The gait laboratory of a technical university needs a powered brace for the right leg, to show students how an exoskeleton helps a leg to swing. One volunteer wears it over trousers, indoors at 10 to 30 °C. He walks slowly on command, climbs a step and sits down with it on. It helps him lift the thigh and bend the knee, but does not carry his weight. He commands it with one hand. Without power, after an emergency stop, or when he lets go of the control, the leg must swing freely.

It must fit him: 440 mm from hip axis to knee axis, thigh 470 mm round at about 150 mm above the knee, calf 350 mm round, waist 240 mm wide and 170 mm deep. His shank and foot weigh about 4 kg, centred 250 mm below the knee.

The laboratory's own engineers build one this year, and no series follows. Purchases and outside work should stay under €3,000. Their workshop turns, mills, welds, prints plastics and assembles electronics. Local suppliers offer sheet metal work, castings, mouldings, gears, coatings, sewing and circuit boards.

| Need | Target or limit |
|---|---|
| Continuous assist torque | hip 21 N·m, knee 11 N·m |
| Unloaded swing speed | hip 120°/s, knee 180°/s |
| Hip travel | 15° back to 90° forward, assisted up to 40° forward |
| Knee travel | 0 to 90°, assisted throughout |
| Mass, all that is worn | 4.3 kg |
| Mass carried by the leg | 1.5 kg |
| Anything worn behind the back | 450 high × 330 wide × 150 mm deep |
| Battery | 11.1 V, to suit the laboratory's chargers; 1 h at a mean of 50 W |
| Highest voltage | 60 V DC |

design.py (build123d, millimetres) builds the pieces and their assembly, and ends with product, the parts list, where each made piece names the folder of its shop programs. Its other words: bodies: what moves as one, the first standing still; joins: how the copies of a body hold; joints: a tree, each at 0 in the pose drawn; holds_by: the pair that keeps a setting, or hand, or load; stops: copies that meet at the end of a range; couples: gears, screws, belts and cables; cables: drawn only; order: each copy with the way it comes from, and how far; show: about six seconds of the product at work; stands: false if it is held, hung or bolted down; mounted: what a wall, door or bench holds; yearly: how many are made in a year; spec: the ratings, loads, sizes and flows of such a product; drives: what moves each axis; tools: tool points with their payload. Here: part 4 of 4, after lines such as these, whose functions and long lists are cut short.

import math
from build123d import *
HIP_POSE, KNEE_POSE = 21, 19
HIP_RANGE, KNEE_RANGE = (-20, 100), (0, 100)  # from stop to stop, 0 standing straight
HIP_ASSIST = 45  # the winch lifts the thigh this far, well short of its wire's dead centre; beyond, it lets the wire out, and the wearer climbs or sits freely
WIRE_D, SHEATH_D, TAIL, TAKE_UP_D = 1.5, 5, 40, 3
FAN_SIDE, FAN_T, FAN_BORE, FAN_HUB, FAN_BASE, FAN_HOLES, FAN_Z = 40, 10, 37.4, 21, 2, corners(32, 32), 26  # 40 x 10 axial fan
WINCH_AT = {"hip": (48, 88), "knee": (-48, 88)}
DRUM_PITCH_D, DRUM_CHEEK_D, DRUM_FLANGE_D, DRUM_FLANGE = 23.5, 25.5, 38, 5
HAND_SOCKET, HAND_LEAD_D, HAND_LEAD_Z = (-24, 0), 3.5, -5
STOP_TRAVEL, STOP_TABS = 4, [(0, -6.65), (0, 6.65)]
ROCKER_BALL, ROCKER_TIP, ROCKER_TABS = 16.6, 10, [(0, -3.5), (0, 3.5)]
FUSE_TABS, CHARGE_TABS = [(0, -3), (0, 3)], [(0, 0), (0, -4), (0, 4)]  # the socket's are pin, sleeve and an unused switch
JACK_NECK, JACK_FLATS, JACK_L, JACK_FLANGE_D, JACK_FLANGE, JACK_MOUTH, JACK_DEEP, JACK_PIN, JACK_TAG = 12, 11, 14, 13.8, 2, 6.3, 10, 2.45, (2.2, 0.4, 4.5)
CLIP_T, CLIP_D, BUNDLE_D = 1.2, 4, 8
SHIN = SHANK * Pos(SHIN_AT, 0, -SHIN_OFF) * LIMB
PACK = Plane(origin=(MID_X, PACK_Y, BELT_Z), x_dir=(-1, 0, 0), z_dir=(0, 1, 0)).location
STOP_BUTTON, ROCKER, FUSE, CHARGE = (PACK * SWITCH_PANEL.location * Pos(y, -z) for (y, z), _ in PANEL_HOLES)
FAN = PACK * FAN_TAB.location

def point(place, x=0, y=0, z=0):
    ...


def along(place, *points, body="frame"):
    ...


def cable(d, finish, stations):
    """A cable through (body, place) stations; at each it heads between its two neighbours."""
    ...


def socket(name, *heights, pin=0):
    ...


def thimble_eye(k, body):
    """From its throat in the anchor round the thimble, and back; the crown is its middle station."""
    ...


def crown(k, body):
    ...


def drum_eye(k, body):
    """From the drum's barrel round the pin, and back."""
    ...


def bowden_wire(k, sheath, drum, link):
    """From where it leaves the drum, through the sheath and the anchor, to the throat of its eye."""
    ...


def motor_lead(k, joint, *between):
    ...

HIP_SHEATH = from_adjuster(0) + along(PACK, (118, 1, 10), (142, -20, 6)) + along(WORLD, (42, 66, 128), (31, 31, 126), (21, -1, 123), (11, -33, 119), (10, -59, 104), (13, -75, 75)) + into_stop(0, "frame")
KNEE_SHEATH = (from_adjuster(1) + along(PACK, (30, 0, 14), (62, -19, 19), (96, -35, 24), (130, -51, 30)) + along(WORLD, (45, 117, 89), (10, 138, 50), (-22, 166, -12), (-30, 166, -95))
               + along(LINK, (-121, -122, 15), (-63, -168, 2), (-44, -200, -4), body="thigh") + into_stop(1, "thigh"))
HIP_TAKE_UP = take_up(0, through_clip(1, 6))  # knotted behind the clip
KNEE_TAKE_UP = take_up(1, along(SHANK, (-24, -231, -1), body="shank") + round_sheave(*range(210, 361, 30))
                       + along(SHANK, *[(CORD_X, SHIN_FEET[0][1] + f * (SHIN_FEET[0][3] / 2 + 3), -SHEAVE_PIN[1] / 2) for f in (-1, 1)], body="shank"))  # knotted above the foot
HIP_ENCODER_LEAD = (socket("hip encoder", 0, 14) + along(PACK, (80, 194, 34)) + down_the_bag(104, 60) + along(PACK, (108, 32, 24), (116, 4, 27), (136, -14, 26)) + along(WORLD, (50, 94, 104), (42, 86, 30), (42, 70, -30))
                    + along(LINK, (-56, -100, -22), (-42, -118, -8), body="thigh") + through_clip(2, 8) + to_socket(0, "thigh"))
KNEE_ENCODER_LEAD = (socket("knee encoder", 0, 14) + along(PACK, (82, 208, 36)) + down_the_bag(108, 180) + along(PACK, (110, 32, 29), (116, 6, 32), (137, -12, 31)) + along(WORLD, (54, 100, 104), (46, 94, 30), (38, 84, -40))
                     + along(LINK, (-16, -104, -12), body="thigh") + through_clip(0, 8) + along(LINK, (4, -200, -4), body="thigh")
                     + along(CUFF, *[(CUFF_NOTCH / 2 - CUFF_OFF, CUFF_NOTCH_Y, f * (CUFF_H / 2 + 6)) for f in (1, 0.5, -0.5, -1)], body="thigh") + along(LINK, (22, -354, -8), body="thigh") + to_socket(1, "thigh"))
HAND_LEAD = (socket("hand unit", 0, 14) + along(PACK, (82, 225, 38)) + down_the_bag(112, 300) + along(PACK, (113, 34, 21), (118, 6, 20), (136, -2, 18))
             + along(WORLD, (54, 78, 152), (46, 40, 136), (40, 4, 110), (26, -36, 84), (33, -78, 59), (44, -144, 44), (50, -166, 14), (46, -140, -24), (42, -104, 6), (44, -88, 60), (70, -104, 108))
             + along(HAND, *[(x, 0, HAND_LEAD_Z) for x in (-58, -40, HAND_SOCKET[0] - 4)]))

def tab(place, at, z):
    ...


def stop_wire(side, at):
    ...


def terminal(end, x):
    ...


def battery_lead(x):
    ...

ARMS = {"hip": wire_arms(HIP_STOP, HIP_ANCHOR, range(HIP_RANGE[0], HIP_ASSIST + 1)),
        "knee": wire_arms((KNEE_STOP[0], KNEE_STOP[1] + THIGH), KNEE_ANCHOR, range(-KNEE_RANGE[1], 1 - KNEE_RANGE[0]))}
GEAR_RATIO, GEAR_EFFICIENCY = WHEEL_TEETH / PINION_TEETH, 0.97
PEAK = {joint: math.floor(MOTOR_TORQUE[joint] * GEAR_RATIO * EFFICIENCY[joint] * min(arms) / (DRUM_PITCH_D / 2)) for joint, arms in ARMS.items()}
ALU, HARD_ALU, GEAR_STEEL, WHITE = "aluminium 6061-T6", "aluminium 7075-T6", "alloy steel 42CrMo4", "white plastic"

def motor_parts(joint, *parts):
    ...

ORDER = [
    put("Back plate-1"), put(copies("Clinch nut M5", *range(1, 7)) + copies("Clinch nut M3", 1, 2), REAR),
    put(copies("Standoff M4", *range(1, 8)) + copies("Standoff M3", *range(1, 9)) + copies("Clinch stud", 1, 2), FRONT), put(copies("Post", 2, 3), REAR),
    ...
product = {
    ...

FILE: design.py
    "couples": [
        # A wire only pulls: the leg's weight and the wearer bring a joint back. Its lever changes along the range, and the ratio is the mean over the part that the winch drives
        *[{"follows": f"{joint} drum", "drive": joint, "ratio": -round(sum(arms) / len(arms) / (DRUM_PITCH_D / 2), 2), "cable": True} for joint, arms in ARMS.items()],
        *[{"follows": f"{joint} rotor", "drive": f"{joint} drum", "ratio": -GEAR_RATIO, "between": [f"Pinion-{n}", f"Gear wheel-{n}"]} for n, joint in enumerate(WINCH_AT, 1)],
    ],
    # At these speeds and the longest levers the motors turn 1280 and 2400 rpm, and their back-EMF is 40 and 46 V: the top speed of an unloaded swing, and a stride of about 2 s
    "drives": [{"joint": joint, "by": motor_parts(joint, "caps", "shaft"), "rated": PEAK[joint] / 2, "peak": PEAK[joint], "speed": speed, "brake": False} for joint, speed in (("hip", 120), ("knee", 180))],
    "tools": [{"on": "Shin shell-1", "at": point(SHIN, 0, 0, -250), "payload_kg": 4}],  # the wearer's shank and foot, at their centre of mass

    # Rails
    #   11.1 V, 10 A: the battery's protection board, through the panel fuse and the main switch to the converter, on 1.5 mm2 red and black wires
    #   12.6 V, 2 A: a charger on the panel's socket, through the same fuse to the battery
    #   48 V, 2 A: the converter, on a two-core lead to J1 of the main board, behind the fuse F1
    #   48 V drive rail: through the relay K1, whose coil is fed over the stop button (J2, two yellow wires on pins 1 and 3 of a three-way plug) and held by the controller, and through the blocking diode D3;
    #     R5 across the relay's contact charges the capacitors and keeps the drivers' logic fed, but passes only 0.06 A;
    #     what the leg drives back stays on this rail, and from 54 V the brake (Q2, R7) burns it; the drivers bear 60 V
    #   5 V, 0.5 A: the regulator U1 (72 V in at most), for the controller, the fan, both encoders and the hand unit
    # Loads and inputs
    #   knee motor, 2.5 A a phase: driver A2, socket J3 (JST XH, 2.5 pitch), four-core lead; hip motor, 2.8 A: driver A3, socket J4 (JST VH, 3.96 pitch), four-core lead; no brakes
    #   fan, 5 V 0.15 A: socket J8, two-core lead with a two-way plug
    #   knee encoder (A, B, home): inputs D6 to D4, socket J5 (JST PH, 2 pitch), five-core lead down the thigh link; hip encoder: inputs D3, D2 and A7, socket J6 (JST XH, 2.5 pitch), five-core lead
    #   hand unit: socket J7 (JST ZH, 1.5 pitch), white five-core lead; knee and hip keys on D7 and D8; the run key is wired to both drivers' enable pins, so the leg is free as soon as it is let go
    "cables": [
        cable(SHEATH_D, "dark grey plastic", HIP_SHEATH),
        cable(SHEATH_D, "black plastic", KNEE_SHEATH),
        cable(WIRE_D, "grey plastic", bowden_wire(0, HIP_SHEATH, "hip drum", "thigh")),
        cable(WIRE_D, "grey plastic", bowden_wire(1, KNEE_SHEATH, "knee drum", "shank")),
        *[cable(WIRE_D, "grey plastic", run) for k, (drum, link, cord) in enumerate((("hip drum", "thigh", HIP_TAKE_UP), ("knee drum", "shank", KNEE_TAKE_UP)))
          for run in (drum_eye(k, drum), thimble_eye(k, link), [crown(k, link), cord[0]])],  # each wire's two eyes, and its tail
        *[cable(TAKE_UP_D, "black rubber", cord) for cord in (HIP_TAKE_UP, KNEE_TAKE_UP)],
        cable(CLIP_D, "dark grey plastic", HIP_ENCODER_LEAD),
        cable(CLIP_D, "dark grey plastic", KNEE_ENCODER_LEAD),
        cable(HAND_LEAD_D, WHITE, HAND_LEAD),
        cable(4, "black plastic", motor_lead(0, "hip", (42, 188, 52), (46, 186, 72))),
        cable(4, "black plastic", motor_lead(1, "knee", (-9, 182, 29), (-24, 184, 39), (-38, 188, 60))),
        cable(2.4, "red plastic", battery_lead(-4) + along(PACK, (-46, 0, 44), (-58, 18, 50)) + tab(FUSE, FUSE_TABS[0], -30)[::-1]),
        cable(2.4, "red plastic", tab(FUSE, FUSE_TABS[1], -30) + along(PACK, (-68, 4, 36), (-70, -8, 27)) + tab(ROCKER, ROCKER_TABS[0], -22)[::-1]),
        cable(1.6, "red plastic", tab(FUSE, FUSE_TABS[1], -30) + along(PACK, (-68, 4, 46), (-74, -10, 47)) + tab(CHARGE, CHARGE_TABS[0], -JACK_L - JACK_TAG[2])[::-1]),
        cable(1.6, "black plastic", battery_lead(-14) + along(PACK, (-58, -16, 44), (-72, -15, 52)) + tab(CHARGE, CHARGE_TABS[1], -JACK_L - JACK_TAG[2])[::-1]),
        cable(2.4, "red plastic", tab(ROCKER, ROCKER_TABS[1], -22) + along(PACK, (-62, -4, 19), (-54, 22, 30), (-64, 52, 37), (-96, 88, 37), (-100, 140, 34), (-88, 166, 20), (-72, 169, 13)) + terminal(-1, -2.5)[::-1]),
        cable(2.4, "black plastic", battery_lead(-14) + along(PACK, (-48, 4, 33), (-48, 40, 40), (-84, 84, 43), (-90, 140, 43), (-84, 168, 34), (-68, 171, 24)) + terminal(-1, 2.5)[::-1]),
        cable(4, "black plastic", terminal(1, 0) + along(PACK, (-52, 256, 22), (-36, 248, 36)) + socket("supply", 14, 0)),
        cable(2.4, "black plastic", along(FAN, (0, -FAN_SIDE / 2, 1.2), (0, -FAN_SIDE / 2 - 6, 3)) + along(PACK, (-104, 196, 30), (-50, 199, 33)) + socket("fan", 14, 0)),
        *[cable(1.6, "yellow plastic", stop_wire(side, at)) for side, at in zip((1, -1), STOP_TABS)],
    ],
    "order": ORDER,
    "show": [
        *2 * [{"move": {"hip": HIP_RANGE[0] - HIP_POSE, "knee": 10 - KNEE_POSE}, "seconds": 0.8},  # stance: the winch pays out as the wearer steps past the leg
              {"move": {"hip": 10 - HIP_POSE, "knee": 65 - KNEE_POSE}, "seconds": 0.5},  # the knee bends to clear the floor
              {"move": {"hip": 30 - HIP_POSE, "knee": 2 - KNEE_POSE}, "seconds": 0.6}],  # swing to heel strike
        {"move": {"hip": HIP_ASSIST - HIP_POSE, "knee": 95 - KNEE_POSE}, "seconds": 0.9},  # a high step
        {"move": {"hip": 90 - HIP_POSE, "knee": 90 - KNEE_POSE}, "seconds": 0.7},  # the wearer sits, and the hip's wire is let out
        {"move": {"hip": 0, "knee": 0}, "seconds": 1.1},
    ],
    "stands": False,
    "mounted": ["Waist belt-1"],
    "spec": {"grams": 4300, "volts": 11.1, "watts": 50, "run_hours": 1,
             "loads": [{"joint": joint, "newton_metres": peak / 2} for joint, peak in PEAK.items()]},
}
